Hi, I'd like you to start on a survey drone for mapping and inspection firms. They fly from forest tracks and small fields, own the aircraft and pay for every repair, so it has to take off and land vertically, cruise on a wing, and be mended with ordinary hand tools. Two and a half hours on one charge with a 2 kg sensor is what sells it, cruising at about 17 m/s on 265 W. Their chargers are for 22.2 V packs. Ready to fly without the sensor it should weigh 6.5 kg, and it has to stand 3 g in gusts.

The sensors come in boxes up to 200 x 100 x 100 mm. They must be protected on the ground, but in flight they need to look out from at least 40 mm below the belly. Span can be up to 2.4 m. One person should take the aircraft apart without tools, into pieces no longer than 1.2 m, so it goes in an estate car. Expect wet grass, drizzle and rough landings. They fly out of sight, so the pilot needs a live forward picture and warning of other air traffic.

We'd build about 100 a year. It's a premium product: flight time and few days on the bench matter more than the price, though I don't want money wasted. We have a workshop for machining, printing, gluing and electronics assembly, and the usual suppliers for castings, mouldings, sheet metal, composites, rubber, textiles, springs, circuit boards and model-aircraft parts.

The designer's answer:

**What 8.5 kg asks of hover and cruise**

With the sensor the target mass is 8.5 kg, or 83 N. A wing of 0.54 m² then flies at a lift coefficient of 83 / (0.54 x 177 Pa) = 0.87 at 17 m/s. That is high, and its margin to the stall isn't shown yet. With a mean chord of about 255 mm the span comes to 2,130 mm. At 60% drive efficiency, 265 W gives 265 x 0.6 / 17 = 9.4 N of thrust, so lift over drag must reach about 9.

Hover sets the power. The four discs cover 0.45 m², which makes the ideal power 83^1.5 / √(2 x 1.225 x 0.45) = 720 W, or about 1.45 kW from the battery at 50% efficiency. I choose a six-cell pack of 30 Ah, 666 Wh and 2.6 kg.

**Four rotors, two of which tilt**

Four fixed lift rotors and a separate cruise propeller would be simpler. They add a fifth motor and controller, and leave four stopped propellers in the airstream. Tilting all four needs two more servos and cradles, yet two propellers can give 9.4 N. So the front pair tilts, and the rear pair stops in cruise.

The rotors stand on two booms, 578 mm apart and 703 mm fore and aft. With the balance point estimated at x 92 loaded, the front pair carries (498 - 92) / 703 = 58%, or 24 N each. The front motors are therefore the stronger, at 1,000 W against 700 W. The battery lies far forward to keep the balance ahead of the neutral point.

**A wing that comes off by hand**

A one-piece wing can't meet the 1.2 m limit, so it parts just outboard of each boom. Each outer wing slides in on its two bonded carbon spars, mates a floating socket and is caught by a sprung latch. The 12 mm main spar runs in a 14 x 12.1 mm sleeve that crosses the fuselage. A slot in the rib frees the rear spar fore and aft, so the two can't jam.

The worst section is the sleeve alone, inboard of the spar's end at y 130. Half the lift, 41 N, acts about 0.41 m outside the side frame; less the weight of wing and boom, that leaves at most 15 N m per g. The section modulus is 119 mm³: 126 MPa at 1 g and about 380 MPa at 3 g, without help from the foam or the rear sleeve.

The shells are moulded bead foam. Laid-up carbon skins would be stiffer, but take hand work on every set and are harder for an operator to mend than foam, which glues. Foam beads need walls of about 5 mm and draft, so the wing's bays open downward with 1° of draft and are closed with a 2 mm panel. Inside the fuselage polycarbonate frames carry the payload, and the battery's tray rests on two foam ribs.

**Booms and tilt heads**

Each boom is a 20 x 20 x 1 mm square carbon tube on two M4 bolts, with sleeves that stop the bolts crushing it. At twice its hover thrust a front rotor bends it with 48 N x 249 mm = 12 N m. At the drilled section that is 12,000 / 363 = 33 MPa.

The tilt servo lies between two phenolic plates, and an aluminium cradle straddles it. One arm sits on the spline; the other runs on a ball bearing, so the servo's output isn't loaded from one side only. With the rotor facing forward, gravity asks 9.81 x (0.205 x 0.046 + 0.04 x 0.086) = 0.13 N m of a servo rated at 1.5 N m. Air loads in transition come on top and must be measured. Tilting 10° back as well as forward gives yaw control in hover.

**Blades that fold**

The blades fold for transport, and two screws free a rotor's cap and both its blades. They are injection-moulded in glass-filled nylon. A rear blade of about 18 g, centred 100 mm out at 7,500 rpm, pulls 0.018 x 0.1 x 785² = 1.1 kN. A 6 mm steel bush seated in both hub and cap takes this in double shear, so it doesn't bend the screw. Bearing stress in the 5.6 mm eye is 1,100 / (6 x 5.6) = 33 MPa.

**A sensor that hides for landing**

A fixed bay would protect the sensor but block its view; long legs would give the view but add drag. Instead a carrier slides 60 mm down two profile rails, driven by a 30 mm crank. Sensor and carrier weigh about 21 N, and the worst crank angle asks 0.74 N m of a servo rated at 1.5 N m. Stowed, the crank rests on a stop 5° past dead centre, so the load stays up without power.

Two pins locate the sensor and two captive thumb screws hold it, in finger scoops that are reached with the aircraft standing.

**Control surfaces**

At 20 m/s an aileron's hinge moment is about 245 Pa x 0.021 m² x 0.055 m x 0.3 = 0.08 N m. Its servo is rated at 0.2 N m and works through nearly equal arms. All five surfaces share one servo type, horn and hinge.

**Current and leads**

Full thrust draws (2 x 1,130 + 2 x 780) / 22.2 = 172 A, so the battery plug is rated at 150 A, and 250 A for 30 s. Eight stalled servos take 14 A; two 15 A regulators feed them, and either alone is enough. Motor feeds run through the hollow centre wing to controllers taped outside the booms, where they are cooled and easily changed. The three phase wires have a loop at each tilt pivot. The autopilot includes an air-traffic receiver, and a camera looks out of the nose.

**Processes for a hundred a year**

Foam and blades justify moulds. Joint ribs, tail rings, clips and horns are sintered nylon, since each shape would need costly tooling of its own. Frames are routed from 1.5 mm sheet, with relieved corners where tabs enter slots. Hubs and the cradles' arms and bridges are milled aluminium, bushes are turned steel, and the carrier is cut and bent sheet. Tubes, motors, servos, rails and the electronics other than the power board are bought.

**Building and mending**

Frames, tray, deck and sleeves are joined first, and the foam halves close over them. The payload lift is built on the bench and goes up through the bay on four screws. Booms, wings and tail follow. In service the lift comes out the same way, and each tilt servo unplugs at a coupler on its boom.

A broken tailplane that was bonded to the cone would cost the whole tail. So each slides on the 6 mm spar tube, and a nylon strap holds it with four screws from below. At 20 m/s it lifts up to 245 Pa x 0.041 m² x 0.8 = 8 N, 0.12 m out, which puts 960 / 17 = 56 MPa on the tube. This lift acts 29 mm ahead of the tube; the strap, 22 mm behind it, keeps the tailplane from turning with 8 x 29 / 22 = 11 N.

**Check against the brief**

- Payload of 2 kg, 200 x 100 x 100 mm: room met, with an opening of 204 x 104 mm, legs 102 mm apart and 122 mm from pads to soles; lifting it is to be tested. I estimate 144 N of full thrust.
- Mass of 6.5 kg: missed. I estimate 7.8 kg with foam of 150 g a litre, wiring and glue included, and 6.7 kg with foam of 45 g a litre. Finding the lighter foam is the first task. Even then 0.2 kg is too much, and changes below add more: what mass would the buyer accept?
- Endurance of 2.5 h: missed. 666 / 265 is 2.5 h of cruise to an empty pack; two minutes of hover leave 2.3 h, without reserve. The pack must grow by about 50 Wh for the hover, or 0.2 kg, and by a reserve still to be worked out. The present one all but fills its hatch, so hatch and nose must be lengthened with it.
- 17 m/s on 265 W: to be tested. The extra mass raises the lift coefficient to 1.0 and the lift over drag needed to about 10: drag and stall speed must be worked out first.
- 22.2 V: met, with six cells of 3.7 V.
- 3 g: to be tested. At the estimated mass the sleeve sees about 440 MPa. Its supplier must state the tube's bending strength; if that leaves no margin, the sleeve needs a thicker wall.
- Span: met, 2,130 mm over the tip lights.
- Pieces under 1.2 m, without tools: met. The fuselage with its blades fore and aft is the longest, at 1,082 mm.
- Sensor 40 mm below the belly: met, with 50 mm for the highest boxes. The underside of a 95 mm box goes from 27 mm above the skids' soles to 33 mm below them, and the belly lies 13 mm above: 46 mm. A 90 mm box would reach 41 mm, too close for the foam's moulding tolerance, so the aircraft comes with an open spacer of sintered nylon, made to the sensor, that makes lower boxes up to 95 mm. It is screwed to the carrier's four M4 nuts, and its mass counts with the sensor's. The model doesn't show it, as its height and holes follow from each sensor.
- Protection on the ground: met on firm ground while stowed, with 22 mm under the box; missed in taller grass, which can touch the sensor, as the bay has no door. It needs a shutter under the stowed box, at some cost in mass; whether it can open clear of skids, belly pad and thumb screws must still be checked. The lift can't be lowered on the ground. If it jams while lowered, the aircraft lands on the sensor, up to 38 mm below the soles: a way to raise it without the servo has to be found.
- Wet grass and drizzle: to be tested. The bay has film windows and the fuselage has drains, but the motors are open, and the controllers outside the booms have only cloth tape over them: both must be of a kind proofed against water.
- Rough landings: to be tested on the foam skids.
- Forward picture and traffic warning: fitted, to be tested.
- Repair with hand tools: met for blades, motors, controllers, large servos, lift and tailplanes; not shown for the frames and spar sleeves bonded into the fuselage. How to mend those, and the days each repair takes on the bench, is still to be worked out.
- Price: not costed; it must be before release.

Other weak spots are mine too. With the front rotors forward, their tips reach 30 mm below the skids, so they must be upright to land. If a tilt sticks forward, the aircraft can't hover: the autopilot must bring it in on the wing over open ground, and stop the front motors before touchdown. That landing is still to be tested. The phenolic tilt plates are less stiff than carbon ones, so I must still check the heads' natural frequency against the rotors' speeds.

The model that follows doesn't yet have the lighter foam, the larger battery with its longer hatch and nose, the bay's shutter, or a way to raise the lift without its servo. I won't release it without all of them, nor before the buyer has answered on the mass.

design.py (build123d, millimetres) builds the pieces and their assembly, and ends with product, the parts list, where each made piece names the folder of its shop programs. Its other words: bodies: what moves as one, the first standing still; joins: how the copies of a body hold; joints: a tree, each at 0 in the pose drawn; stops: copies that meet at the end of a range; loops: pins that close a linkage; springs: their two ends; cables: drawn only; order: each copy with the way it comes from, and how far; show: about six seconds of the product at work; bends: pressed aside as the other moves; yearly: how many are made in a year; spec: the ratings, loads, sizes and flows of such a product; drives: what moves each axis; tools: tool points with their payload; balances: it walks, flies, swims or balances. Part 1 of 4:

FILE: design.py
"""Tilt-rotor VTOL survey drone. x runs aft from the wing's leading edge, y to the right wing, z up from the skids' soles."""

from collections import namedtuple
from functools import cache
from math import asin, cos, degrees, hypot, pi, radians, sin, sqrt, tan

from build123d import *


SPAN = 2130
GLUE = 0.1  # bond line round a glued piece
SEAM = 0.4  # gap round a hatch
SHEET, PLATE = 1.5, 2  # frames; hatch rims and the tilt units' plates
CUTTER = 1.5  # router bit for the frames' slots
FOAM_WALL, FOAM_DRAFT = 5, 1  # least wall and draft of the mouldings
PRINT_PLAY = 0.25  # on each side of a sliding fit in a sintered piece

# Fuselage: x, half width, belly, back, fullness above and below (2 is an ellipse)
HULL = [(-303, 0, 87, 87, 2, 2), (-285, 33, 58, 118, 2, 2), (-250, 55, 42, 143, 2.1, 2.1), (-190, 76, 27, 165, 2.2, 2.3),
        (-100, 88, 16, 187, 2.5, 2.5), (0, 91, 13, 202, 2.8, 2.6), (80, 91, 13, 207, 3, 2.6), (200, 88, 16, 197, 3, 2.6),
        (300, 83, 22, 184, 2.9, 2.6), (430, 72, 33, 173, 2.7, 2.5), (565, 59, 48, 161, 2.5, 2.4), (700, 42, 75, 146, 2.3, 2.3),
        (852, 14, 106, 133, 2.2, 2.2)]
NOSE, STERN = HULL[0][0], HULL[-1][0]
HULL_WALL = FOAM_WALL
RING_FRONT, RING_JOINT, RING_REAR = 558, 563, 572
RING_SPIGOT, RING_WALL = 8, 1.2
BUTTON_X, BUTTON_Z, BUTTON_D, TAB_WIDTH, TAB_THICK = 554.5, 101, 5.9, 13, 2.2
# Heights on a button count from its tab's underside
BUTTON_SHANK, BUTTON_TOP, BUTTON_COLLAR, BUTTON_FOOT, BUTTON_TRAVEL, BUTTON_PLAY = 2, 3.6, 7.6, -10, 4.2, 0.2
TAB_HOLE, TAB_RAMP, TAB_TIP, TAB_MOUTH, TAB_GAP = 6.5, -4.2, -10.5, 4.2, 0.4  # the ramp's mouth stands 0.6 above the free button
RING_PEGS, RING_PEG_D, RING_PEG_LENGTH = [(-33, 85), (33, 85)], 6, 8
RING_PADS, RING_PAD_SIZE, RING_PAD_SEAT = [(0, 132), (-24, 74), (24, 74)], (8, 3), 2
BATTERY_HATCH, AVIONICS_HATCH = (-245, -38), (348, 530)
CLIP_X, CLIP_LENGTH, CLIP_HEIGHT, CLIP_Y = -80, 40, 11, 70
FRONT_SILL = Pos(CLIP_X, 0, 135) * Rot(0, -5, 0)
REAR_SILL = Pos(440, 0, 147)
FRONT_RIM, REAR_RIM = [(-168, 46), (-134, 60.5), (-100, 70), (-30, 81.5), (40, 85.5)], [(-92, 70.5), (0, 59.5), (90, 48)]  # x, half width on the sills
RIM_WIDTH, MAGNETS = 12, [(-130, 55.5)]
BOW_WIDTH, BOW_DEPTH = 3, 12  # a pinch of 10 N frees the battery hatch
CATCHES, CATCH_WIDTH, CATCH_WALL, CATCH_DROP, CATCH_BARB = [(-55, 53), (55, 36.5)], 12, 1.5, 11, 0.8  # a pull of 30 N frees the avionics hatch
CATCH_RAMP, CATCH_TRAVEL = 2, 1.5  # a pull spreads the hairpin, so a steeper barb would lock under the rim
ANTENNA = Pos(328, 0, 181.5) * Rot(0, 5, 0)
ANTENNA_SIDE, ANTENNA_PITCH, ANTENNA_CUP = 28, 18, 14
ANTENNA_DEPTH, ANTENNA_SEAT, SMA = 8, 5, 6.35  # the cup takes an antenna's base, on an SMA thread of 1/4-36 UNS
SKID_X, SKID_Y, SKID_HEIGHT = 2.5, 41, 27
SKID = [(0, 36, 10, -9), (3, 52, 19, -6), (7, 62, 26, -3), (12, 69, 33, 0), (SKID_HEIGHT, 71, 35, 0)]  # sections: height, length, width, offset outboard
PAD_X, PAD_SIZE = 300, (46, 50, 25)
CAMERA_DIP, LENS_D, LENS_FACE = 15, 12, 20
CAMERA = Pos(-241, 0, 57.5) * Rot(0, -90 - CAMERA_DIP, 0)
SCOOP_DIP, SCOOP_FLARE = 33, 50  # the camera sees from 17 degrees above the horizon to straight down
VENT_X, VENT_WIDTH = (430, 480), 18  # cooling air that comes in over the bay's bulkheads leaves here
DRAIN_X = (24, 265)  # at the low points ahead of the bay and behind it

# Skeleton inside the fuselage
FRAME_Y, FRAME_FOOT = 58, 46
FRAME_END = 261
FRAME_OUTLINE = [(-110, FRAME_FOOT), (FRAME_END, FRAME_FOOT), (FRAME_END, 156), (194, 182), (150, 187), (74, 198), (48, 197), (6, 182), (-30, 84), (-110, 66)]
BULKHEAD_X = (34.5, 254)
WINDOW, WINDOW_X, WINDOW_Z, FILM = 74, (86, 204), 97, 0.125  # the bay's windows are closed with film, against spray
BULKHEAD_TABS, TAB = (75, 130), 16
TRAY_Z, TRAY_FRONT, TRAY_TABS = 54, -216, (-85, -45, 15)
TRAY_RIBS, TRAY_RIB_THICK, TRAY_RIB_PLAY = (-186, -22), 12, 0.4  # a foam rib carries the tray under each end of the battery
DECK_Z, DECK_END, DECK_TABS = 95, 540, (-36, 36)
BATTERY_X, BATTERY_SIZE = -109, (195, 76, 88)  # so far forward, it keeps the balance ahead of the neutral point with 2 kg in the bay
STRAP_X, STRAP_WIDTH = (-160, -58), 20
STOP_SIZE, STOP_PLAY, STOP_SCREWS = (8, 50, 16), 0.5, (-18, 18)
SOCKET_AT, SOCKET_HOLES = (-95, 48.5), [(-18, 0), (18, 0)]
REGULATORS, REGULATOR_SIZE = [(-80, -50), (-148, 50)], (55, 12, 28)
BOARD_SIZE, BOARD_HOLES, BOARD_THICK, SPACER = (104, 80), (94, 70), 1.6, 6
BOARD = Location(Plane((BULKHEAD_X[0] - SPACER, 0, 108), (0, -1, 0), (-1, 0, 0)))
INPUT_PADS = [(-20, -27), (-36, -27)]  # plus, minus
MOTOR_PADS = [(7, 30), (17, 30), (27, 30), (37, 30)]  # for the left boom: front plus, front minus, rear minus, rear plus
OUTLETS = {"autopilot A": (-44, -8), "servos A": (-44, 8), "servos B": (44, 21), "autopilot B": (44, -8), "radio": (44, 8), "payload": (44, -22)}
RADIO_X, RADIO_FEET = 281, (30, 56)
DISTRIBUTOR_X, DISTRIBUTOR_SIZE = 324, (28, 56, 12)
PILOT_X, PILOT_FEET = 392, (76, 30)
DAMPER, DIPOLE = 2.5, (-243, 20, 67)  # the dipole stands in the nose, 700 from the satellite receivers
GNSS_X = (466, 510)
ARMING_X, ARMING_Z, ARMING_D = 245, 126, 7  # in the right wall, under the wing

# Payload lift
BAY_X, BAY_LENGTH, BAY_WIDTH = 145, 200, 100
PAYLOAD_HOLES, PAYLOAD_SOCKET_X, PAYLOAD_SOCKET_HOLES = (136, 72), 68, [(0, -11), (0, 11)]  # M4, for a small payload's own screws
# A payload that fills the bay slides up on two pins, and hangs on the captive thumb screws of two legs. These lie in finger scoops
# at the bay's sides, so they are worked with the lift stowed, the battery out and the aircraft on its skids
PAYLOAD_PINS, LEG_X, LEG_Y, LEG_WIDTH, LEG_SCREW, LEG_HOLE = [(-68, -21), (68, -21)], 12, BAY_WIDTH / 2 + 1, 16, 87, 6.4
FINGER_SCOOP, FINGER_SCOOP_CORNER = 84, 12
CARRIER_Z, CARRIER_LENGTH, CARRIER_THICK, CARRIER_LIP, CARRIER_EAR = 124, 156, 1.5, 8, 26
RAIL_Z, RAIL_LENGTH, RAIL_SCREWS, RAIL_STAGGER = 106, 100, (-45, -15, 15, 45), 14  # staggered, so that a driver reaches each block's screws across the carrier
BLOCK_Z, BLOCK_HOLES = 142, (12, 8)  # MGN7C block
LIFT_Z, CRANK, LIFT_LINK, CRANK_REST, CRANK_SWING = 152, 30, 49, -5, 180  # stowed, the crank lies past dead centre on its stop
CRANK_HUB, CRANK_END = 6, 4
LIFT = Pos(BAY_X, 22, LIFT_Z) * Rot(0, 0, 180)
BEAM_X, BEAM_THICK, BEAM_HEIGHT, BEAM_SCREWS = (BAY_X - 48, BAY_X + 31), 9, 20, (-5, 5)
BRACKET_Y, BRACKET_FOOT, CHEEK = 30, 3, 1.8
LIFT_LEAD_Y, SHELF_WIDTH = 18, 10  # the servo's lead passes under the rear beam, to a coupler on the bracket
CRANK_PIN = Vector(BAY_X - CRANK * sin(radians(CRANK_REST)), 0, LIFT_Z + CRANK * cos(radians(CRANK_REST)))
CARRIER_PIN = Vector(BAY_X, 0, CRANK_PIN.Z - sqrt(LIFT_LINK ** 2 - (BAY_X - CRANK_PIN.X) ** 2))
LIFT_TRAVEL = 2 * CRANK * cos(radians(CRANK_REST))
LINK_Y, LINK_THICK, LINK_EYE = -10.5, 3, 5

# Lifting surfaces: span station, leading edge, chord, incidence, thickness factor, family of sections
Row = namedtuple("Row", "y x z chord incidence thick family")
EDGE = {"wing": 3.2, "tail": 3.2, "blade": 0.9}  # trailing edges
RIB_IN, RIB_JOINT, RIB_OUT, RIB_WALL = 272, 305, 322, 1.2
ROOT = Row(RIB_OUT, -3, 178.3, 293, 5.5, 1, "wing")
CENTRE_WING = (Row(150, -7, 176.8, 309, 5.05, 1.02, "wing"), ROOT._replace(y=RIB_IN))
FAIRING_REACH, FAIRING_RISE, FAIRING_DROP, FAIRING_DRAFT = 24, 0.7, 10, 1.5  # ahead and behind; share of the height to the back; below; all round
WING_TIP = [Row(*r, "wing") for r in [(952, 22, 180.5, 203, 5.5, 1), (976, 25, 181, 198, 5.3, 1), (997, 37, 182.5, 185, 5, 1), (1019, 66, 185, 158, 4.7, 1),
                                      (1039, 105, 188, 127, 4.5, 1), (1054, 149, 191.5, 91, 4.6, 1.1), (1062, 186, 194, 58, 6.5, 1.2)]]
WING = (ROOT, WING_TIP[0])
TAIL_ROOT = 52
TAIL_FAIRING = [Row(*r, "tail") for r in [(8, 634, 129, 216, 3, 1.25), (30, 638, 129, 209, 3, 1.2), (42, 646, 128.6, 197, 3, 1.06), (TAIL_ROOT, 651, 128.3, 190, 3, 1)]]
TAIL_TIP = [Row(*r, "tail") for r in [(288, 708, 124.5, 132, 3, 1), (299, 713, 124.2, 127, 3, 0.95), (307, 724, 123.6, 116, 3, 0.8), (312, 742, 122.7, 97, 3, 0.5)]]
TAILPLANE = (TAIL_FAIRING[-1], TAIL_TIP[0])
# Behind the spar, a strap under the joint ties each tailplane to the cone; the grip is the foam's thickness between its seats
TAIL_STRAP, TAIL_STRAP_SIZE, TAIL_STRAP_GRIP, TAIL_STRAP_PITCH = Pos(770, TAIL_ROOT, 122) * Rot(0, 3, 0), (24, 28), 10, 14
UPRIGHT = Rot(90, 0, 0)  # fin and rudder are drawn lying down
FIN_FOOT = [Row(y, x, 0, c, 0, t, "tail") for y, x, c, t in [(122, 590, 261, 1.3), (140, 594, 259, 1.25), (156, 606, 248, 1.1), (172, 633, 221, 1.04), (188, 656, 199, 1)]]
FIN_TIP = [Row(y, x, 0, c, 0, t, "tail") for y, x, c, t in [(378, 742, 118, 1), (391, 750, 110, 0.95), (401, 762, 94, 0.85), (407, 778, 56, 0.8)]]
FIN = (FIN_FOOT[-1], FIN_TIP[0])
FIN_SEAT, FIN_KEY_X, FIN_KEY_SIZE, FIN_KEY_Z, FIN_KEY_SEAT_X = 140, 677, (24, 38), (137, 154), (662, 697)
FIN_KEY_WALL, FIN_KEY_BARB, FIN_KEY_PLAY, FIN_KEY_PINCH = 1.2, 0.8, 0.3, 1.4  # the barb is what lies under the seat
FIN_POST, FIN_POST_PLAY, FIN_PLUG_Z, FIN_PLUG_SIZE = (15, 9), (0.5, 0.2), 146, (11, 5)  # the post takes the fin's side load, and holds the rudder's socket
WING_ROOF, PANEL = 5.2, 2  # the wing's upper skin, measured upright, and its lower panel
WING_BAYS = [(328, 440), (445, 556), (561, 683), (733, 840), (845, 946)]
Tube = namedtuple("Tube", "x z d start end")
MAIN_SPAR, REAR_SPAR = Tube(62, 182, 12, 130, 890), Tube(185, 170, 10, 185, 445)  # the main spar enters its sleeve first
TAIL_SPAR, FIN_SPAR = Tube(748, 122.8, 6, -262, 262), Tube(764, 0, 6, 106, 366)
SLEEVES, SLEEVE_END = {MAIN_SPAR: (14, 12.1), REAR_SPAR: (13, 11), FIN_SPAR: (8, 6.1)}, 301  # outside and bore; a slot in the rib locates the rear spar
SPAR_LEAD_IN = 0.7
TAIL_TUBE_X, TAIL_TUBE_Z, TAIL_TUBE_D = (537, 738), 116, 12
GUARD_THICK, GUARD_GAP, GUARD_CORNER, GUARD_HOLE = 0.4, 0.15, 10, 16
GUARDS = {"wing": (WING, 339, 948, 26), "tail": (TAILPLANE, 72, 281, 19), "fin": (FIN, 198, 374, 19)}  # panel, from, to, depth
PITOT_Y, PITOT_D, HOLDER_D, HOLDER_LENGTH = 775, 3, 7, 20
PITOT_LENGTH, PITOT_HOLE_DEPTH, HOSE_D = 45, 28, 4
AIRSPEED_AT, AIRSPEED_SIZE = (47, 797), (9, 18, 9)  # in a window of the wing's panel
LIGHT = Pos(208, SPAN / 2 - 6, 194.5) * Rot(0, 5, 0)
LIGHT_SIZE, LAMP_X = (34, 12, 12), (-8, 8)
LATCH_X, LATCH_Y, LATCH_WIDTH, LATCH_THICK, LATCH_TRAVEL = 95, 299.5, 14, 5, 3
LATCH_FOOT, LATCH_PIN_Z, LATCH_SILL, LATCH_TOP = 174.5, 178, 184, 205.5
LATCH_SHOULDERS, LATCH_SHOULDER_Z = 24, (199, 201.5)
SPRING_LENGTH, SPRING_OUTER, SPRING_WIRE = 11, 4.5, 0.5
WING_PLUG = Location(Plane((130, RIB_JOINT, 178), (1, 0, 0), (0, 1, 0)))
TAIL_PLUG = Location(Plane((RING_JOINT, 0, 88), (0, 1, 0), (1, 0, 0)))
PLUG_SIZE = (32, 11)

# Control surfaces: panel, hinge line's ends (x, y), horn's station, throw, the servo's swing for it, hinges' stations
Flap = namedtuple("Flap", "panel start end horn throw swing hinges")
AILERON = Flap(WING, (203, 568), (176, 948), 719, 20, 26, (584, 700, 816, 932))
ELEVATOR = Flap(TAILPLANE, (798, 58), (798, 257), 101, 20, 24, (74, 130, 185, 241))
RUDDER = Flap(FIN, (803, 142), (805, 374), 217, 25, 30, (197, 306))
HINGE_D, HINGE_LEG, HINGE_GAP = 3, 11, 0.6
HINGE_SLOT = (36, 1.6)  # on the right side of fin and rudder, where the glue is run in
HORN_EYE, HORN_PAD, HORN_BASE, HORN_X, HORN_GRIP, HORN_SCREWS = (2, -17), 14, 2.2, 12, 5.6, [(8, -4), (8, 4), (16, 0)]
HORN_HOLE, SERVO_ARM, PUSHROD, BALL_Y = 5, 15, 80, 3.5
STIFFENER_X, STIFFENER_D = 23, 2

# Booms, tilt units and rotors
BOOM_Y, BOOM_Z, BOOM, BOOM_WALL, BOOM_END = 289, 147.5, 20, 1, 522
BOOM_BOLTS, BOLT_SEAT, BOOM_LEAD_X, LEAD_HOLE = (44, 170), 174.5, 152, 9
COUPLER_X, COUPLER_SIZE = 114, (24, 8, 3.5)  # where the tilt servo is unplugged
TILT_X, REAR_X = -205, 498
TILT_RANGE, LEAN = (-10, 100), (8, 0)
SERVO_HALF, SERVO_HOLES = 17, [(x, z) for x in (-7, 27) for z in (-7, 7)]
ARM_Y, ARM_THICK, ARM_SCREW = 21, 4, 7
BRIDGE_Z, BRIDGE_THICK = 22, 6
CROSS_X, CROSS_THICK, BLOCK_X, BLOCK_THICK, PLATE_SCREW_Z = -14.5, 5, 37, 8, 6
SPIGOT_SCREW_X, TOP_BOLT_X, WIRE_CLIP_AT = 50, 94, (67, 17)  # behind the tilt axis, and inboard
BORE_D, BORE_DROP = 8.5, 3  # lets the servo's plug through the tilt block
BOOM_START = TILT_X + BLOCK_X + BLOCK_THICK / 2
MOTOR_PCD, PROP_SCREWS, PROP_PILOT = 25, 12, 4  # the usual motor and propeller faces
FRONT_MOTOR, REAR_MOTOR = (41, 37, 12), (53, 21, 1)  # diameter, height, propeller seat above that
REAR_BASE, REAR_BOLT = 5, 17.5
HUB_THICK, HUB_BOSS, HUB_WIDTH, CAP_THICK, BLADE_PIN = 5.5, 8.8, 13, 2.8, 15
# A blade pulls up to 1.1 kN on its bush, which is seated in hub and cap: 33 MPa of bearing in the eye, and 20 MPa across it
BLADE_ROOT, BLADE_EYE, BLADE_GAP, BUSH_D, BUSH_SEAT = 5.6, 16, 0.6, 6, 1.2
BLADE_FOLD = (-108, 118)  # until a blade meets the hub's boss
ROTOR_ANGLES = (126, 22, 139, 28)  # front left, front right, rear left, rear right
FRONT_BLADE = [Row(*r, "blade") for r in [(4, -6, -1.4, 12.5, 0, 2.6), (10, -6.2, -0.5, 13.5, 8, 2.45), (21, -8, 3.6, 17.5, 28, 1.65), (38, -12, 7, 26, 30, 1.05), (60, -13, 7, 29, 25, 0.9),
                                          (95, -11, 6, 25, 18, 0.8), (130, -7, 5, 18, 14, 0.8), (152, -4, 4.6, 13, 12, 0.85), (163, -1, 4.2, 8, 11, 1.1)]]
REAR_BLADE = [Row(*r, "blade") for r in [(4, -6, -1.4, 12.5, 0, 2.6), (10, -6.2, -0.6, 14, 7, 2.45), (25, -8, 2.4, 23.5, 20, 1.3), (48, -12, 4, 39, 19, 0.75), (75, -13, 4, 40, 14, 0.68),
                                         (115, -11, 3, 32, 10, 0.65), (155, -8, 2, 24, 7, 0.65), (172, -6, 1.4, 20, 7, 0.7), (180, -1, -1.5, 15, 6, 0.9), (186, 6, -7, 8, 6, 1.5)]]
ESC_LENGTH, ESC_THICK, ESC_X = 64, 12, (-10, 346)
ESC_CAN, ESC_SINK = (10, 18), (22, 17, 1.2)  # capacitor; heat sink
OUTLET_SIZE, OUTLET_TURN = (4, 12, 4.6), 225  # where a rear motor's wires leave it, forward and inboard
BOOM_VENT_X, BOOM_VENT_D = 296, 4
ESC_TAPES, WIRE_TAPES = (12, 326, 368), (-90.5, -72, 417, 436)
TAPE_WIDTH = 18

X, Y, Z = Vector(1, 0, 0), Vector(0, 1, 0), Vector(0, 0, 1)
CUT, KEEP = Mode.SUBTRACT, Mode.INTERSECT
UP = (Align.CENTER, Align.CENTER, Align.MIN)
DOWN = (Align.CENTER, Align.CENTER, Align.MAX)


# ---------------------------------------------------------------- helpers

def brick(x0, x1, y0, y1, z0, z1):
    return Solid.make_box(x1 - x0, y1 - y0, z1 - z0, Plane((x0, y0, z0)))


def rod(d, start, end):
    way = Vector(end) - Vector(start)
    return Solid.make_cylinder(d / 2, way.length, Plane(start, z_dir=way))


def taper(d0, d1, start, end):
    way = Vector(end) - Vector(start)
    return Solid.make_cone(d0 / 2, d1 / 2, way.length, Plane(start, z_dir=way))


def drilled(d, at, along, depth):
    """A blind hole, with the drill's point."""
    way = Vector(along).normalized()
    point = Solid.make_cone(d / 2, 0, 0.3 * d, Plane(Vector(at) + way * depth, z_dir=way))
    return rod(d, Vector(at) - way, Vector(at) + way * depth).fuse(point)


def across(outline, y0, y1):
    """A side view (x, z), drawn out from y0 to y1."""
    return Solid.extrude(Face(Wire.make_polygon([(x, y0, z) for x, z in outline])), (0, y1 - y0, 0))


def facing(at, z, x=None):
    """The place of a piece whose z axis points that way."""
    return Location(Plane(at, x_dir=x, z_dir=z))


def left(place):
    """The mirror place on the left side, for a piece that is symmetric about its own XZ plane."""
    plane = Plane(place)
    origin, x, z = (Vector(v.X, -v.Y, v.Z) for v in (plane.origin, plane.x_dir, plane.z_dir))
    return Location(Plane(origin, x, z))


def both(*places):
    return [*map(left, places), *places]


def other_hand(piece, about=Plane.XZ):
    with BuildPart() as part:
        add(piece, clean=False)
        mirror(about=about, mode=Mode.REPLACE)
    return part.part


def corners(length, width):
    return [(i * length / 2, j * width / 2) for i in (-1, 1) for j in (-1, 1)]


def spot(place, *point):
    return (place * Pos(*point)).position


# ---------------------------------------------------------------- the skin

def hull_row(x):
    """Half width, belly, back and fullness at x, on curves that never overshoot the table."""
    knots = [sqrt(r[0] - NOSE) for r in HULL]
    s = sqrt(x - NOSE)
    k = max(i for i in range(len(HULL) - 1) if knots[i] <= s)
    h = knots[k + 1] - knots[k]
    t, row = (s - knots[k]) / h, []
    for column in list(zip(*HULL))[1:]:
        rates = [(b - a) / (q - p) for a, b, p, q in zip(column, column[1:], knots, knots[1:])]
        slopes = [rates[0], *(2 * p * q / (p + q) if p * q > 0 else 0 for p, q in zip(rates, rates[1:])), rates[-1]]
        row.append((1 - t) ** 2 * ((1 + 2 * t) * column[k] + t * h * slopes[k]) + t * t * ((3 - 2 * t) * column[k + 1] + (t - 1) * h * slopes[k + 1]))
    return row


def hull_section(x, wall=0, half=False):
    row, ahead = hull_row(x), hull_row(x + 0.1)
    width, low, high = (row[i] + way * wall * hypot(1, (ahead[i] - row[i]) / 0.1) for i, way in enumerate((-1, 1, -1)))
    points = []
    for k in range(17):
        a, b, n = abs(sin(k * pi / 16)), cos(k * pi / 16), row[3 if k < 8 else 4]
        r = (a ** n + abs(b) ** n) ** (-1 / n)
        points.append((width * a * r, (high + low) / 2 + (high - low) / 2 * b * r))
    sides = [Edge.make_spline([Vector(x, s * y, z) for y, z in points], [Vector(0, way * s * width * pi / 16, 0) for way in (1, -1)], parameters=list(range(17)), scale=False) for s in (1, -1)]
    return Wire([sides[0], Edge.make_line((x, 0, low), (x, 0, high)) if half else sides[1]])


@cache
def hull(start, end, wall=0, half=False):
    """The fuselage between two stations, or the room inside it."""
    a, b = sqrt(start - NOSE), sqrt(end - NOSE)
    count = max(round((b - a) / 1.3), 1)
    return Solid.make_loft([hull_section(NOSE + (a + (b - a) * k / count) ** 2, wall, half) for k in range(count + 1)], ruled=count == 1)


def fore_hull(start, end, wall=0, half=False):
    """Lofted on past its end and cut off there, so that it runs fair into the tail ring."""
    return hull(start, end + 160, wall, half) & brick(NOSE, end, -99, 99, 0, 220)


def foil_point(row, u, side):
    """The point at the fraction u of the chord on the upper (1) or lower (-1) face, or midway (0)."""
    if not side:
        return (foil_point(row, u, 1) + foil_point(row, u, -1)) / 2
    half = 5 * (0.2969 * sqrt(u) - 0.126 * u - 0.3516 * u ** 2 + 0.2843 * u ** 3 - 0.1036 * u ** 4)  # NACA four-digit thickness
    if row.family == "tail":
        rise, edge = side * 0.1 * half, side / 2
    elif side > 0:
        rise, edge = 0.12 * half + 0.044 * (1 - ((u - 0.33) / (0.33 if u < 0.33 else 0.67)) ** 2), 1
    else:
        rise, edge = -0.033 * (1 - u) * sqrt(1 - max(1 - u / 0.08, 0) ** 2), 0  # flat from 8% of the chord
    return Vector(row.x + u * row.chord, row.y, row.z + row.chord * (rise * row.thick - u * tan(radians(row.incidence))) + edge * u * EDGE[row.family])


def row_at(panel, y):
    a, b = panel
    t = (y - a.y) / (b.y - a.y)
    return Row(*(p + (q - p) * t for p, q in zip(a[:6], b[:6])), a.family)


def on_skin(panel, x, y, side):
    row = row_at(panel, y)
    return foil_point(row, (x - row.x) / row.chord, side)


ROUND_FOIL = [((k / 20) ** 2, 1 if k < 0 else -1) for k in range(-20, 21)]  # from the trailing edge over the top and back


def foil_wire(points):
    return Wire([Edge.make_spline(points, parameters=list(range(len(points)))), Edge.make_line(points[-1], points[0])])


def foil(row):
    return foil_wire([foil_point(row, u, side) for u, side in ROUND_FOIL])


def on_hull(x, z, sunk=0):
    """The point of the fuselage's upper right side."""
    width, low, high, n, _ = hull_row(x)
    width, low, high = width - sunk, low + sunk, high - sunk
    return Vector(x, width * (1 - ((2 * z - high - low) / (high - low)) ** n) ** (1 / n), z)


def root_fairing():
    """Blends the centre wing into the fuselage: each of its lines starts along the hull and ends along the wing."""
    lines = []
    for u, side in ROUND_FOIL:
        root = foil_point(row_at(CENTRE_WING, FRAME_Y), u, side)
        x, swell = root.X + FAIRING_REACH * (2 * u - 1) ** 3, (4 * u * (1 - u)) ** 0.4
        z = root.Z + swell * (FAIRING_RISE * (hull_row(x)[2] - root.Z - 1) if side > 0 else -FAIRING_DROP)
        lines.append((on_hull(x, z, 0.5), on_hull(root.X + FAIRING_DRAFT * (2 * u - 1), root.Z + FAIRING_DRAFT * side * swell, -1), foil_point(CENTRE_WING[0], u, side)))
    weights = [((20 - k) ** 2, 3.2 * k * (20 - k), k * k) for k in range(21)]  # a conic
    sections = [foil_wire([(a * p + b * q + c * r) / (p + q + r) for a, b, c in lines]) for p, q, r in weights]
    inside = foil_wire([Vector(a.X, 5, a.Z) for a, b, c in lines])
    return Solid(Shell([Face(inside), *Shell.make_loft([inside, sections[0]], ruled=True).faces(), *Shell.make_loft(sections).faces(), Face(sections[-1])]))


def lofted(*runs):
    """One solid through runs of rows: straight between two rows, smooth through more."""
    first, *rest = (Solid.make_loft([foil(row) for row in run], ruled=len(run) == 2) for run in runs)
    return first.fuse(*rest) if rest else first


def bay_outline(row, x0, x1, roof, floor, lean=0):
    """A room inside a section, under a roof and over a floor of these thicknesses (a negative floor leaves it open).
    With a lean it narrows upward, and leans toward the tip (1) or the root (-1), so that it draws downward."""
    slope, low = tan(radians(FOAM_DRAFT)), foil_point(row, (x1 - row.x) / row.chord, -1).Z
    depth = lambda x: (foil_point(row, (x - row.x) / row.chord, 1) - foil_point(row, (x - row.x) / row.chord, -1)).Z - roof - floor
    cuts = lambda a, b: [(a + (b - a) * (k / 8) ** 1.5 - row.x) / row.chord for k in range(9)]
    leant = lambda p: p + Y * lean * slope * (p.Z - low)
    top = [leant(foil_point(row, u, 1) - Z * roof) for u in cuts(x0 + abs(lean) * slope * depth(x0), x1 - abs(lean) * slope * depth(x1))]
    bottom = [leant(foil_point(row, u, -1) + Z * floor) for u in cuts(x0, x1)]
    return Wire([Edge.make_spline(top), Edge.make_line(top[-1], bottom[-1]), Edge.make_spline(bottom[::-1]), Edge.make_line(bottom[0], top[0])])


def root_bay(x0, x1, wall, y0, y1):
    return Solid.extrude(Face(bay_outline(ROOT._replace(y=y0), x0, x1, wall, wall)), (0, y1 - y0, 0))


RIB_WINDOWS = ((11, 49.5), (74.5, 173.5), (196.5, 238))
CENTRE_BAYS, CENTRE_ROOF, CENTRE_FLOOR = ((15, 146), (154.5, 228)), 5.5, 5.1  # measured upright where the fairing ends, and the walls are thinnest


def rib_windows(y0, y1):
    return [root_bay(x0, x1, 3.5, y0, y1) for x0, x1 in RIB_WINDOWS]


def centre_cores():
    """The centre wing's bays, which widen toward the fuselage so that their cores draw. The spars' sleeves cross them from side frame to rib."""
    row = CENTRE_WING[0]
    ends = [(y, (row.y - y) * tan(radians(FOAM_DRAFT))) for y in (FRAME_Y, RIB_IN + 2)]
    cores = [Solid.make_loft([bay_outline(row._replace(y=y), x0 - grow, x1 + grow, CENTRE_ROOF - grow, CENTRE_FLOOR - grow) for y, grow in ends], ruled=True) for x0, x1 in CENTRE_BAYS]
    return cores + [Solid.extrude(core.faces().sort_by(Axis.Y)[0], (0, -FRAME_Y - 5, 0)) for core in cores]


def groove(points, width, depth):
    """A cable groove from below, along points on a lower face."""
    section = [(-width / 2, -12), (width / 2, -12), (width / 2, depth), (-width / 2, depth)]
    return Solid.make_loft([Wire.make_polygon([p + Vector(x, 0, z) for x, z in section]) for p in points], ruled=True)


def spar_hole(tube, start, end, d=None):
    return rod((d or tube.d) + 2 * GLUE, (tube.x, start, tube.z), (tube.x, end, tube.z))


def sleeve_hole(tube, start, end):
    return spar_hole(tube, start, end, SLEEVES[tube][0])


# ---------------------------------------------------------------- fuselage

def rim_outline(stations):
    """The outline of a hatch rim, whose sides are arcs through the stations."""
    with BuildSketch() as outline:
        with BuildLine():
            for s in (1, -1):
                for k in range(0, len(stations) - 2, 2):
                    ThreePointArc(*[(x, s * y) for x, y in stations[k:k + 3]])
            for x, y in (stations[0], stations[-1]):
                Line((x, y), (x, -y))
        make_face()
    return outline.sketch


def rim_sketch(stations, open_behind):
    (x0, a), *middle, (x1, b) = stations
    with BuildSketch() as rim:
        add(rim_outline(stations))
        add(rim_outline([(x0 + RIM_WIDTH * 0.6, a - RIM_WIDTH * 0.75), *[(x, y - RIM_WIDTH) for x, y in middle], (x1 + (1 if open_behind else -RIM_WIDTH), b - RIM_WIDTH)]), mode=CUT)
        fillet(rim.vertices().filter_by(lambda v: v.X < x0 + RIM_WIDTH or v.X > x1 - RIM_WIDTH - 1), 3)
    return rim.sketch


def rim_seat(stations):
    (x0, a), *middle, (x1, b) = [(x, y + GLUE) for x, y in stations]
    return Solid.extrude(rim_outline([(x0 - GLUE, a), *middle, (x1 + GLUE, b)]).face(), (0, 0, -PLATE))


def pad_shape(grow):
    length, width, height = PAD_SIZE
    with BuildPart() as pad:
        with BuildSketch():
            RectangleRounded(length + 2 * grow, width + 2 * grow, 16)
        extrude(amount=height)
    return pad.part


def skid_seat(grow):
    """Open to the side, so that the mould draws."""
    length, width = (size + 2 * grow for size in SKID[-1][1:3])
    with BuildPart() as seat:
        with BuildSketch():
            with Locations((SKID_X, SKID_Y + 30)):
                RectangleRounded(length, width + 60, SKID[-1][2] * 0.3)
        extrude(amount=SKID_HEIGHT + grow)
    return seat.part


def hatch_box(sill, ends, gap):
    """All above a sill between two upright seams."""
    normal, origin = Plane(sill).z_dir, sill.position
    x0, x1 = ends[0] + gap, ends[1] - gap
    z0, z1 = (origin.Z - (x - origin.X) * normal.X / normal.Z for x in (x0, x1))
    return across([(x0, z0), (x1, z1), (x1, 230), (x0, 230)], -320, 320)


def button_places():
    """The sprung buttons' seats on the fuselage ring: top, left, right."""
    width, low, high = hull_row(BUTTON_X)[:3]
    return [Pos(BUTTON_X, 0, BUTTON_Z) * Rot(turn, 0, 0) * Pos(0, 0, reach - TAB_THICK) for turn, reach in ((0, high - BUTTON_Z), (90, width), (-90, width))]


def tab_shape(grow, end, z0, z1):
    """The plan of a tab of the tail joint, about its button, from its round tip to that end."""
    radius = TAB_WIDTH / 2
    with BuildPart() as tab:
        with BuildSketch(Plane.XY.offset(z0)):
            with Locations((TAB_TIP + radius, 0)):
                Circle(radius + grow)
                Rectangle(end - TAB_TIP - radius, 2 * (radius + grow), align=(Align.MIN, Align.CENTER))
        extrude(amount=z1 - z0)
    return tab.part


def camera_rooms():
    """The camera's seat, open above and behind for its leads."""
    half, apex = LENS_D / 2 + 0.5, spot(CAMERA, 0, 0, LENS_FACE - 1)
    way, reach = Vector(-cos(radians(SCOOP_DIP)), 0, -sin(radians(SCOOP_DIP))), 30
    return [CAMERA * brick(-9.6, 20, -5, 9.6, -20, 8), CAMERA * rod(2 * half, (0, 0, 0), (0, 0, 45)), CAMERA * brick(-20, 0, -5, half - GLUE, LENS_FACE - 6, 45),
            taper(1, 1 + 2 * reach * tan(radians(SCOOP_FLARE)), apex, apex + way * reach)]


def finger_scoop():
    """Lays a thumb screw of the payload carrier open from the side."""
    with BuildPart() as scoop:
        with BuildSketch(Plane.XZ.offset(-BAY_WIDTH / 2)):
            with Locations((BAY_X, 0)):
                RectangleRounded(FINGER_SCOOP, 2 * FRAME_FOOT, FINGER_SCOOP_CORNER)
        extrude(amount=50, dir=(0, 1, 0), taper=-FOAM_DRAFT)
    return scoop.part


PEG_D, PEG_LENGTH = 5, 5
PEGS = [(-293, 87), *zip(TRAY_RIBS, (41, 27)), (PAD_X, 38), (500, 53), (300, 174)]


@cache
def fuselage_skin():
    return fore_hull(NOSE + 0.1, RING_FRONT, half=True).fuse(root_fairing().fuse(lofted(CENTRE_WING)))


@cache
def fuselage_rooms():
    """What the core of the right half's mould forms."""
    wall, front, rear = FRAME_Y + SHEET, BULKHEAD_X[0] + SHEET, BULKHEAD_X[1]
    ribs = [brick(x - TRAY_RIB_THICK / 2, x + TRAY_RIB_THICK / 2, -99, 99, 0, TRAY_Z) for x in TRAY_RIBS]
    ledges = [brick(-110, FRAME_END + 6, wall, 99, 0, FRAME_FOOT + 5.5), brick(-110, FRAME_END + 6, BAY_WIDTH / 2 + 2, 99, 0, FRAME_FOOT), brick(0, 250, wall, 99, 170, 220), brick(300, 530, 43, 99, DECK_Z - 5, DECK_Z),
              *ribs, brick(-290, -228, -99, 99, 0, DIPOLE[2]),
              brick(front - 5, front, -99, 99, 0, FRAME_FOOT), brick(rear, rear + 5, -99, 99, 0, FRAME_FOOT),
              brick(PAD_X - 6, PAD_X + 6, -99, 99, 0, 44), brick(494, 506, -99, 99, 0, 60), brick(294, 346, -99, 99, 167, 220),
              brick(PAD_X - PAD_SIZE[0] / 2 - 5, PAD_X + PAD_SIZE[0] / 2 + 5, -99, 99, 0, PAD_SIZE[2] + HULL_WALL), skid_seat(HULL_WALL)]
    frame = Solid.extrude(Face(Wire.make_polygon([(x, -5, z) for x, z in FRAME_OUTLINE]).offset_2d(GLUE, Kind.INTERSECTION)), (0, wall + 5, 0))
    side = ANTENNA_SIDE / 2 + GLUE
    return [fore_hull(-282, RING_FRONT + 2, HULL_WALL).cut(*ledges), frame - ribs[1], *centre_cores(),
            hatch_box(FRONT_SILL, BATTERY_HATCH, 0), FRONT_SILL * rim_seat(FRONT_RIM), hatch_box(REAR_SILL, AVIONICS_HATCH, 0), REAR_SILL * rim_seat(REAR_RIM),
            brick(BAY_X - BAY_LENGTH / 2 - 2, BAY_X + BAY_LENGTH / 2 + 2, -5, BAY_WIDTH / 2 + 2, 0, FRAME_FOOT + 4), brick(*VENT_X, -5, VENT_WIDTH / 2, 0, 55),
            *(brick(x - 4, x + 4, -5, 2, 0, 28) for x in DRAIN_X), brick(PAD_X - 8, PAD_X + 8, -5, 2, PAD_SIZE[2] + HULL_WALL, 33),
            Pos(PAD_X, 0, 0) * pad_shape(GLUE), ANTENNA * brick(-side, side, -5, side, -PLATE - ANTENNA_SEAT - GLUE, 8), ANTENNA * brick(-9, 9, -5, 9, -22, 0),
            *camera_rooms(), *(button * tab_shape(TAB_GAP, 12, -12, 12) for button in button_places()[::2])]


def fuselage_recesses():
    """The skid's seat, the finger scoop, and the notch that lets the leads out of the centre wing beside the boom."""
    return [skid_seat(GLUE), finger_scoop(), brick(78, 140, RIB_IN - 28, RIB_IN + 5, 150, 174)]


def pegs(d, length):
    """On the seam; a negative length points to the left."""
    return [rod(d, (x, -2 if length > 0 else 2, z), (x, length, z)) for x, z in PEGS]


@cache
def fuselage_half():
    with BuildPart() as half:
        add(fuselage_skin(), clean=False)
        for tool in fuselage_rooms() + fuselage_recesses():
            add(tool, mode=CUT, clean=False)
    return half.part


def arming_hole():
    return rod(ARMING_D + 2 * GLUE, on_hull(ARMING_X, ARMING_Z, 8), on_hull(ARMING_X, ARMING_Z, -2))


def make_fuselage_right():
    with BuildPart() as half:
        add(fuselage_half(), clean=False)
        add([*pegs(PEG_D + 2 * GLUE, PEG_LENGTH + 0.5), arming_hole()], mode=CUT, clean=False)
    return half.part


def make_fuselage_left():
    with BuildPart() as half:
        add(other_hand(fuselage_half()), clean=False)
        add(pegs(PEG_D, PEG_LENGTH), clean=False)
    return half.part


def on_sill(sill, points):
    """Left and right in turn, each with its x axis outward."""
    return [sill * Pos(x, s * y) * Rot(0, 0, s * 90) for x, y in points for s in (-1, 1)]


def hatch_skin(sill, ends):
    return hull(ends[0] - 6, ends[1] + 6) & hatch_box(sill, ends, SEAM)


def clip_notch():
    front, rear = (spot(FRONT_SILL, x, 0, CLIP_HEIGHT) for x in (-CLIP_LENGTH / 2 - GLUE, CLIP_LENGTH / 2 + 1 + GLUE))
    return across([(front.X, front.Z), (rear.X, rear.Z), (rear.X, 125), (front.X, 125)], -99, 99)


def hatch_room(ends, posts):
    """The room under a hatch, between the posts that carry its magnets or catches."""
    blocks = [brick(p.position.X - 7, p.position.X + 7, *sorted((p.position.Y - s * 7, s * 99)), 0, 220) for p, s in zip(posts, (-1, 1) * 2)]
    return hull(ends[0] - 9, ends[1] + 9, HULL_WALL).cut(*blocks)


def battery_hatch_rooms():
    magnets = on_sill(FRONT_SILL, MAGNETS)
    return [hatch_room(BATTERY_HATCH, magnets), *(p * rod(6 + GLUE, (0, 0, -2), (0, 0, 2)) for p in magnets), clip_notch()]


def avionics_hatch_rooms():
    middle = REAR_SILL.position.X
    notches = REAR_SILL * brick(-12, 12, -75, 75, -1, 3) - hull(middle - 20, middle + 20, HULL_WALL / 2)  # for the fingertips
    return [hatch_room(AVIONICS_HATCH, on_sill(REAR_SILL, [(x, y - 6) for x, y in CATCHES])), *notches.solids()]


def make_battery_hatch():
    with BuildPart() as hatch:
        add(hatch_skin(FRONT_SILL, BATTERY_HATCH))
        for room in battery_hatch_rooms():
            add(room, mode=CUT, clean=False)
    return hatch.part


def make_avionics_hatch():
    with BuildPart() as hatch:
        add(hatch_skin(REAR_SILL, AVIONICS_HATCH))
        for room in avionics_hatch_rooms():
            add(room, mode=CUT, clean=False)
    return hatch.part


def make_battery_hatch_rim():
    """It has a straight edge for each clip."""
    with BuildPart() as rim:
        with BuildSketch():
            add(rim_sketch(FRONT_RIM, True))
            with Locations((0, CLIP_Y + 3), (0, -CLIP_Y - 3)):
                RectangleRounded(CLIP_LENGTH, 6, 1)
            RectangleRounded(CLIP_LENGTH, 2 * CLIP_Y, 1, mode=CUT)
            with Locations([(x, s * y) for x, y in MAGNETS for s in (1, -1)]):
                Circle(3 + GLUE / 2, mode=CUT)
        extrude(amount=PLATE, dir=(0, 0, 1))
    return rim.part


def make_avionics_hatch_rim():
    """It has a tongue for each catch."""
    with BuildPart() as rim:
        with BuildSketch():
            add(rim_sketch(REAR_RIM, False))
            with Locations([(x, s * (y + 4)) for x, y in CATCHES for s in (1, -1)]):
                RectangleRounded(CATCH_WIDTH + 4, 8, 1)
        extrude(amount=PLATE, dir=(0, 0, 1))
    return rim.part


def make_hatch_bow():
    """Spans the battery hatch from clip to clip, and is their spring."""
    with BuildPart() as bow:
        add(hull(CLIP_X - 14, CLIP_X + 6, HULL_WALL + GLUE))
        add(hull(CLIP_X - 15, CLIP_X + 7, HULL_WALL + BOW_DEPTH), mode=CUT)
        add(FRONT_SILL * brick(-BOW_WIDTH / 2, BOW_WIDTH / 2, -99, 99, CLIP_HEIGHT, 99), mode=KEEP)
    return bow.part


def make_hatch_catch():
    """A hairpin spring whose barb snaps under the rim, and whose foot limits its travel; x points outward from the rim's edge."""
    with BuildPart() as catch:
        with BuildSketch(Plane.XZ):
            with Locations((-2.5 * CATCH_WALL, 0)):
                SlotCenterToCenter(2 * CATCH_DROP, 5 * CATCH_WALL, rotation=90)
                SlotCenterToCenter(2 * CATCH_DROP, 3 * CATCH_WALL, rotation=90, mode=CUT)
            with Locations((0, -0.4)):
                Rectangle(30, 30, align=(Align.CENTER, Align.MIN), mode=CUT)
            with Locations((-CATCH_WALL - CATCH_TRAVEL, 0)):
                Rectangle(10, CATCH_WALL, align=(Align.MAX, Align.MAX))
            Polygon((0, -PLATE), (0, -PLATE - 2 * CATCH_RAMP), (CATCH_BARB, -PLATE - CATCH_RAMP), align=None)
        extrude(amount=CATCH_WIDTH / 2, both=True)
    return catch.part


def make_hatch_clip():
    """A finger bar with a sprung hook that catches under the rim; x points outward from the rim's edge."""
    with BuildPart() as clip:
        with BuildSketch(Plane.XZ):
            with Locations((15.5, CLIP_HEIGHT / 2 + 0.1)):
                RectangleRounded(13, CLIP_HEIGHT - 0.2, 1.5)
        extrude(amount=CLIP_LENGTH / 2, both=True)
        with BuildSketch(Plane.XZ):
            Polygon((11, CLIP_HEIGHT), (-1.4, CLIP_HEIGHT), (-1.4, -6), (-0.6, -6), (1.2, -2.7), (1.2, -PLATE - 0.1), (0, -PLATE - 0.1), (0, CLIP_HEIGHT - 2), (11, CLIP_HEIGHT - 2), align=None)
        extrude(amount=7, both=True)
    return clip.part


def make_belly_skid():
    """y points outboard."""
    with BuildPart() as skid:
        for run in (SKID[:-1], SKID[-2:]):
            for height, length, width, outboard in run:
                with BuildSketch(Plane.XY.offset(height)):
                    with Locations((0, outboard)):
                        RectangleRounded(length, width, width * 0.3)
            loft()
    return skid.part

def make_belly_pad():
    return pad_shape(0)


def make_antenna_plate():
    with BuildPart() as plate:
        with BuildSketch():
            RectangleRounded(ANTENNA_SIDE, ANTENNA_SIDE, 2)
        extrude(amount=-PLATE)
        Cylinder(ANTENNA_CUP / 2 + SHEET, ANTENNA_DEPTH + SHEET, align=DOWN)
        CounterBoreHole(SMA / 2 + GLUE, ANTENNA_CUP / 2, ANTENNA_DEPTH)
        with Locations(corners(ANTENNA_PITCH, ANTENNA_PITCH)):
            Hole(1.2)
    return plate.part


def make_antenna_seat():
    """Is bonded into the foam, and takes the plate's screws."""
    with BuildPart() as seat:
        with BuildSketch():
            RectangleRounded(ANTENNA_SIDE, ANTENNA_SIDE, 2)
            Circle(ANTENNA_CUP / 2 + SHEET + 0.3, mode=CUT)
        extrude(amount=-ANTENNA_SEAT)
        with Locations(corners(ANTENNA_PITCH, ANTENNA_PITCH)):
            Hole(0.85)
    return seat.part


def ring_web(x, spigot, play):
    """The web of a tail ring at x, with its windows, the boss for the tail tube and the seat of the plug."""
    bore = TAIL_TUBE_D + 2 * play
    with BuildPart() as web:
        add(hull(x, x + 2, 1))
        with BuildSketch(Plane.YZ.offset(x - 1)):
            with Locations((-29, 119), (29, 119)):
                RectangleRounded(38, 46, 13)
            with Locations((0, 68)):
                RectangleRounded(34, 20, 8)
        extrude(amount=4, mode=CUT)
        add(rod(bore + 3, (spigot[0], 0, TAIL_TUBE_Z), (spigot[1], 0, TAIL_TUBE_Z)))
        add(rod(bore, (spigot[0], 0, TAIL_TUBE_Z), (spigot[1], 0, TAIL_TUBE_Z)), mode=CUT)
        add(plug_seat(TAIL_PLUG), mode=CUT)
    return web.part


def plug_seat(place):
    length, width = (v / 2 + GLUE for v in PLUG_SIZE)
    return place * brick(-length, length, -width, width, -12, 12)


# A button locks with its square-sided shank; a fingertip sinks that below the tab, which then rides off over the nose
BUTTON_PROFILE = [(0, BUTTON_FOOT), (BUTTON_COLLAR / 2, BUTTON_FOOT), (BUTTON_COLLAR / 2, BUTTON_FOOT + 1), (BUTTON_D / 2, BUTTON_FOOT + 1), (BUTTON_D / 2, BUTTON_SHANK),
                  (0.8, BUTTON_TOP), (0, BUTTON_TOP)]
BARREL_D, BARREL_FOOT = 10.6, BUTTON_FOOT - SPRING_LENGTH
TAB_ROOT = RING_JOINT - BUTTON_X
TAB_UNDERSIDE = [(TAB_ROOT + 2, -1.2), (4.5, 0), (TAB_RAMP, 0)]
TAB_PROFILE = [*TAB_UNDERSIDE, (TAB_TIP, TAB_MOUTH), (TAB_TIP, TAB_MOUTH + 1), (TAB_RAMP, TAB_THICK + 0.4), (TAB_ROOT + 2, 1.2)]  # its tip is drawn out and turned up over the ramp


def make_tail_button():
    return turned(BUTTON_PROFILE)


def make_button_cap():
    """Closes a button's barrel, seats its spring and ends its travel."""
    with BuildPart() as cap:
        Cylinder(BARREL_D / 2, SHEET, align=DOWN)
        Cylinder(BUTTON_COLLAR / 2, SPRING_LENGTH - BUTTON_TRAVEL, align=UP)
        Cylinder(SPRING_OUTER / 2 + 0.2, SPRING_LENGTH, align=UP, mode=CUT)
    return cap.part


def peg_places():
    """Two pegs take the tail's roll off its plug. z points forward, and x to the tail tube."""
    return [facing((RING_JOINT, y, z), -X, (0, -y, TAIL_TUBE_Z - z)) for y, z in RING_PEGS]


def peg_socket(wall):
    """Drawn out toward the tube, so that an error of pitch can't jam it."""
    width = RING_PEG_D + 2 * (PRINT_PLAY + 0.05 + wall)
    with BuildPart() as socket:
        with BuildSketch():
            SlotOverall(width + 1, width)
        extrude(amount=RING_PEG_LENGTH - 2)
    return socket.part


def ring_pad_places():
    """Three sponge pads hold the tabs back against their buttons, so that the joint's play doesn't rattle."""
    return [facing((RING_JOINT - RING_PAD_SEAT, y, z), X) for y, z in RING_PADS]


def make_fuselage_ring():
    start, pad = RING_FRONT - RING_SPIGOT, RING_PAD_SIZE[0] + 2 * PRINT_PLAY
    over_lug = across([*((x, z - TAB_GAP) for x, z in TAB_UNDERSIDE), (-20, -TAB_GAP), (-20, 9), (TAB_ROOT + 2, 9)], -TAB_WIDTH / 2 - TAB_GAP, TAB_WIDTH / 2 + TAB_GAP)
    with BuildPart() as ring:
        add(hull(RING_FRONT, RING_JOINT))
        add(hull(start, RING_FRONT + 1, HULL_WALL + 0.2))
        add(hull(start - 1, RING_JOINT + 1, HULL_WALL + 0.2 + RING_WALL), mode=CUT)
        add(hull(RING_FRONT + RING_WALL, RING_JOINT - 2, RING_WALL), mode=CUT)
        add(ring_web(RING_JOINT - 2, (TAIL_TUBE_X[0] - 2, RING_JOINT), PRINT_PLAY))
        add(taper(TAIL_TUBE_D + 3, TAIL_TUBE_D, (RING_JOINT, 0, TAIL_TUBE_Z), (RING_JOINT - 1.5, 0, TAIL_TUBE_Z)), mode=CUT)
        add([peg * peg_socket(RING_WALL) for peg in peg_places()] + [seat * rod(pad + 2, (0, 0, -1), (0, 0, 1)) for seat in ring_pad_places()])
        add([peg * peg_socket(0) for peg in peg_places()] + [seat * rod(pad, (0, 0, 0), (0, 0, RING_PAD_SEAT)) for seat in ring_pad_places()], mode=CUT)
        for button in button_places():
            add([button * tab_shape(0.2, TAB_ROOT - 1, -4, 0), button * rod(BARREL_D, (0, 0, 0), (0, 0, BARREL_FOOT))])
            add(button * over_lug, mode=CUT)
            for d, top in ((BUTTON_D, 0), (BUTTON_COLLAR, BUTTON_FOOT + 1)):
                add(button * rod(d + 2 * BUTTON_PLAY, (0, 0, top), (0, 0, BARREL_FOOT)), mode=CUT)
    return ring.part


def make_tail_ring():
    end, radius = RING_REAR + RING_SPIGOT, RING_PEG_D / 2
    peg = turned([(0, -1), (radius, -1), (radius, RING_PEG_LENGTH - 2.5), (radius - 1.2, RING_PEG_LENGTH), (0, RING_PEG_LENGTH)])
    with BuildPart() as ring:
        add(hull(RING_JOINT, RING_REAR))
        add(hull(RING_REAR - 1, end, HULL_WALL + 0.2))
        add(hull(RING_JOINT - 1, end + 1, HULL_WALL + 0.2 + RING_WALL), mode=CUT)
        add(hull(RING_JOINT + 2, RING_REAR - RING_WALL, RING_WALL), mode=CUT)
        add([ring_web(RING_JOINT, (RING_JOINT, end), 0.15), *(place * peg for place in peg_places())])
        for button in button_places():
            add(button * (tab_shape(0, TAB_ROOT + 1.8, -9, 9) & across(TAB_PROFILE, -TAB_WIDTH, TAB_WIDTH)))
            add(button * rod(TAB_HOLE, (0, 0, -1), (0, 0, 5)), mode=CUT)
            add(button * taper(5, 11.6, (1.2, 0, 1.4), (1.2, 0, TAB_THICK + 0.5)), mode=CUT)  # dish for a fingertip
    return ring.part


# ---------------------------------------------------------------- skeleton

def mortise(length, width):
    """A slot for a tab, with a relief in each corner."""
    with BuildSketch() as slot:
        Rectangle(length + 2 * GLUE, width + 2 * GLUE)
        with Locations(corners(length + 2 * GLUE, width + 2 * GLUE)):
            Circle(CUTTER / 2 + 0.05)
    return slot.sketch


def make_side_frame():
    with BuildPart() as frame:
        with BuildSketch() as sketch:
            Polygon(*FRAME_OUTLINE, align=None)
            fillet(sketch.vertices(), 5)
            for x, z, length, height in [(-32, 68, 40, 12), (12, 96, 34, 58), (19, 151, 22, 38), *((x, WINDOW_Z, WINDOW, WINDOW) for x in WINDOW_X), (125, 175, 74, 16), (68, 152, 36, 20), (207, 150, 44, 14)]:
                with Locations((x, z)):
                    RectangleRounded(length, height, 5, mode=CUT)
            for spar in (MAIN_SPAR, REAR_SPAR):
                with Locations((spar.x, spar.z)):
                    Circle(SLEEVES[spar][0] / 2 + GLUE, mode=CUT)
            with Locations([(x + SHEET / 2, z) for x in BULKHEAD_X for z in BULKHEAD_TABS]):
                add(mortise(SHEET + 0.2, TAB), mode=CUT)
            with Locations([(x, TRAY_Z + SHEET / 2) for x in TRAY_TABS]):
                add(mortise(TAB, SHEET + 0.2), mode=CUT)
            with Locations((TRAY_RIBS[1], FRAME_FOOT)):  # the rear rib slides in under the tray through this notch, as the foam halves close
                add(mortise(TRAY_RIB_THICK + 2 * TRAY_RIB_PLAY, 2 * (TRAY_Z + TRAY_RIB_PLAY - FRAME_FOOT)), mode=CUT)
        extrude(amount=SHEET)
        with Locations([(BAY_X + s * RAIL_STAGGER, RAIL_Z + z, SHEET) for s in (-1, 1) for z in RAIL_SCREWS]):  # for press-in nuts, a row for each hand
            Hole(1.85)
        with Locations([(x, LIFT_Z + z, SHEET) for x in BEAM_X for z in BEAM_SCREWS]):
            Hole(1.7)
    return frame.part


def make_bay_film():
    with BuildPart() as film:
        with BuildSketch():
            RectangleRounded(WINDOW + 6, WINDOW + 6, 8)
        extrude(amount=FILM)
    return film.part


def bulkhead_sketch(top, windows):
    with BuildSketch() as sketch:
        with Locations((0, (FRAME_FOOT + top) / 2)):
            RectangleRounded(2 * FRAME_Y, top - FRAME_FOOT, 3)
        with Locations([(0, z) for z in BULKHEAD_TABS]):
            Rectangle(2 * (FRAME_Y + SHEET), TAB)
        with Locations([(s * FRAME_Y, z + t * TAB / 2) for z in BULKHEAD_TABS for s in (-1, 1) for t in (-1, 1)]):
            Circle(CUTTER / 2 + 0.05, mode=CUT)
        for y, z, width, height in windows:
            with Locations((y, z)):
                RectangleRounded(width, height, 5, mode=CUT)
    return sketch.sketch


def make_front_bulkhead():
    with BuildPart() as bulkhead:
        extrude(bulkhead_sketch(152, [(0, WINDOW_Z, WINDOW, WINDOW)]), SHEET, dir=(0, 0, 1))
        with Locations([(y, BOARD.position.Z + z, SHEET) for y, z in corners(*BOARD_HOLES)]):
            Hole(1.7)
    return bulkhead.part


def make_rear_bulkhead():
    with BuildPart() as bulkhead:
        with BuildSketch():
            add(bulkhead_sketch(150, [(0, 136, 102, 14)]))
            with Locations([(y, DECK_Z + SHEET / 2) for y in DECK_TABS]):
                add(mortise(TAB, SHEET + 0.2), mode=CUT)
        extrude(amount=SHEET)
    return bulkhead.part


def make_battery_tray():
    rear = BULKHEAD_X[0]
    with BuildPart() as tray:
        with BuildSketch() as sketch:
            Polygon((TRAY_FRONT, -30), (-172, -46), (-110, -FRAME_Y), (rear, -FRAME_Y), (rear, FRAME_Y), (-176, FRAME_Y), (TRAY_FRONT, 30), align=None)
            fillet(sketch.vertices(), 4)
            with Locations([(x, 0) for x in TRAY_TABS]):
                Rectangle(TAB, 2 * (FRAME_Y + SHEET))
            with Locations([(x + t * TAB / 2, s * FRAME_Y) for x in TRAY_TABS for s in (-1, 1) for t in (-1, 1)]):
                Circle(CUTTER / 2 + 0.05, mode=CUT)
            with Locations([(x, s * (BATTERY_SIZE[1] / 2 + 1)) for x in STRAP_X for s in (-1, 1)]):
                SlotOverall(STRAP_WIDTH + 6, 4, mode=CUT)
            with Locations([(x, y) for x in (-157, -118, -79, -40) for y in (-16, 16)]):
                RectangleRounded(33, 26, 5, mode=CUT)
            with Locations((14, 0)):
                RectangleRounded(28, 96, 5, mode=CUT)
        extrude(amount=SHEET)
        with Locations([(SOCKET_AT[0] + x, SOCKET_AT[1], SHEET) for x, y in SOCKET_HOLES]):
            Hole(1.45)
        with Locations([spot(stop, STOP_SIZE[0] / 2, y, 0) - Z * TRAY_Z for stop in stop_places() for y in STOP_SCREWS]):
            Hole(1.7)
    return tray.part


def stop_places():
    """Ahead of the battery and behind it, each with its x axis away from it."""
    return [Pos(BATTERY_X, 0, TRAY_Z + SHEET) * Rot(0, 0, turn) * Pos(BATTERY_SIZE[0] / 2 + STOP_PLAY, 0) for turn in (180, 0)]


def make_battery_stop():
    """Its face leads the pack in, and holds it at 9 g."""
    thick, width, height = STOP_SIZE
    with BuildPart() as stop:
        with BuildSketch(Plane.XZ):
            Polygon((0, 0), (thick, 0), (thick, 10), (3.5, height), (2, height), (0, height - 4), align=None)
        extrude(amount=width / 2, both=True)
        add(brick(2, thick, STOP_SCREWS[0] + 4, STOP_SCREWS[1] - 4, 0, height), mode=CUT)
        add([rod(2.3, (thick / 2, y, 0), (thick / 2, y, height)) for y in STOP_SCREWS], mode=CUT)
    return stop.part


def make_avionics_deck():
    front = BULKHEAD_X[1] + SHEET
    with BuildPart() as deck:
        with BuildSketch() as sketch:
            Polygon((front, -54), (DECK_END, -48), (DECK_END, 48), (front, 54), align=None)
            fillet(sketch.vertices(), 4)
            with Locations([(front - SHEET / 2, y) for y in DECK_TABS]):
                Rectangle(SHEET, TAB)
            with Locations([(front, y + t * TAB / 2) for y in DECK_TABS for t in (-1, 1)]):
                Circle(CUTTER / 2 + 0.05, mode=CUT)
            for x, y, length, width in [(RADIO_X, 0, 40, 40), (DISTRIBUTOR_X, 0, 16, 40), (PILOT_X, 0, 56, 34), (392, 33, 90, 16), (392, -33, 90, 16), (488, 32, 80, 14), (488, -32, 80, 14),
                                        *((x, 0, 26, 26) for x in GNSS_X), (295, 43, 56, 11), (295, -43, 56, 11)]:
                with Locations((x, y)):
                    RectangleRounded(length, width, 5, mode=CUT)
        extrude(amount=SHEET)
    return deck.part


def make_power_board():
    with BuildPart() as board:
        with BuildSketch():
            RectangleRounded(*BOARD_SIZE, 3)
        extrude(amount=BOARD_THICK)
        for d, places in ((3.2, corners(*BOARD_HOLES)), (4.4, INPUT_PADS), (3, [(s * x, y) for x, y in MOTOR_PADS for s in (-1, 1)])):
            with Locations([(x, y, BOARD_THICK) for x, y in places]):
                Hole(d / 2)
    return board.part


# ---------------------------------------------------------------- payload lift

SPLINE_ROOT, SPLINE_PLAY = 5.3, 0.03


def spline_points(grow):
    """The servos' 25-tooth spline of 5.9 mm."""
    return [((r := (5.9, SPLINE_ROOT)[k % 2] / 2 + grow) * cos(k * pi / 25), r * sin(k * pi / 25)) for k in range(50)]


def spline_sketch(grow=0):
    with BuildSketch() as teeth:
        Polygon(*spline_points(grow), align=None)
    return teeth.sketch
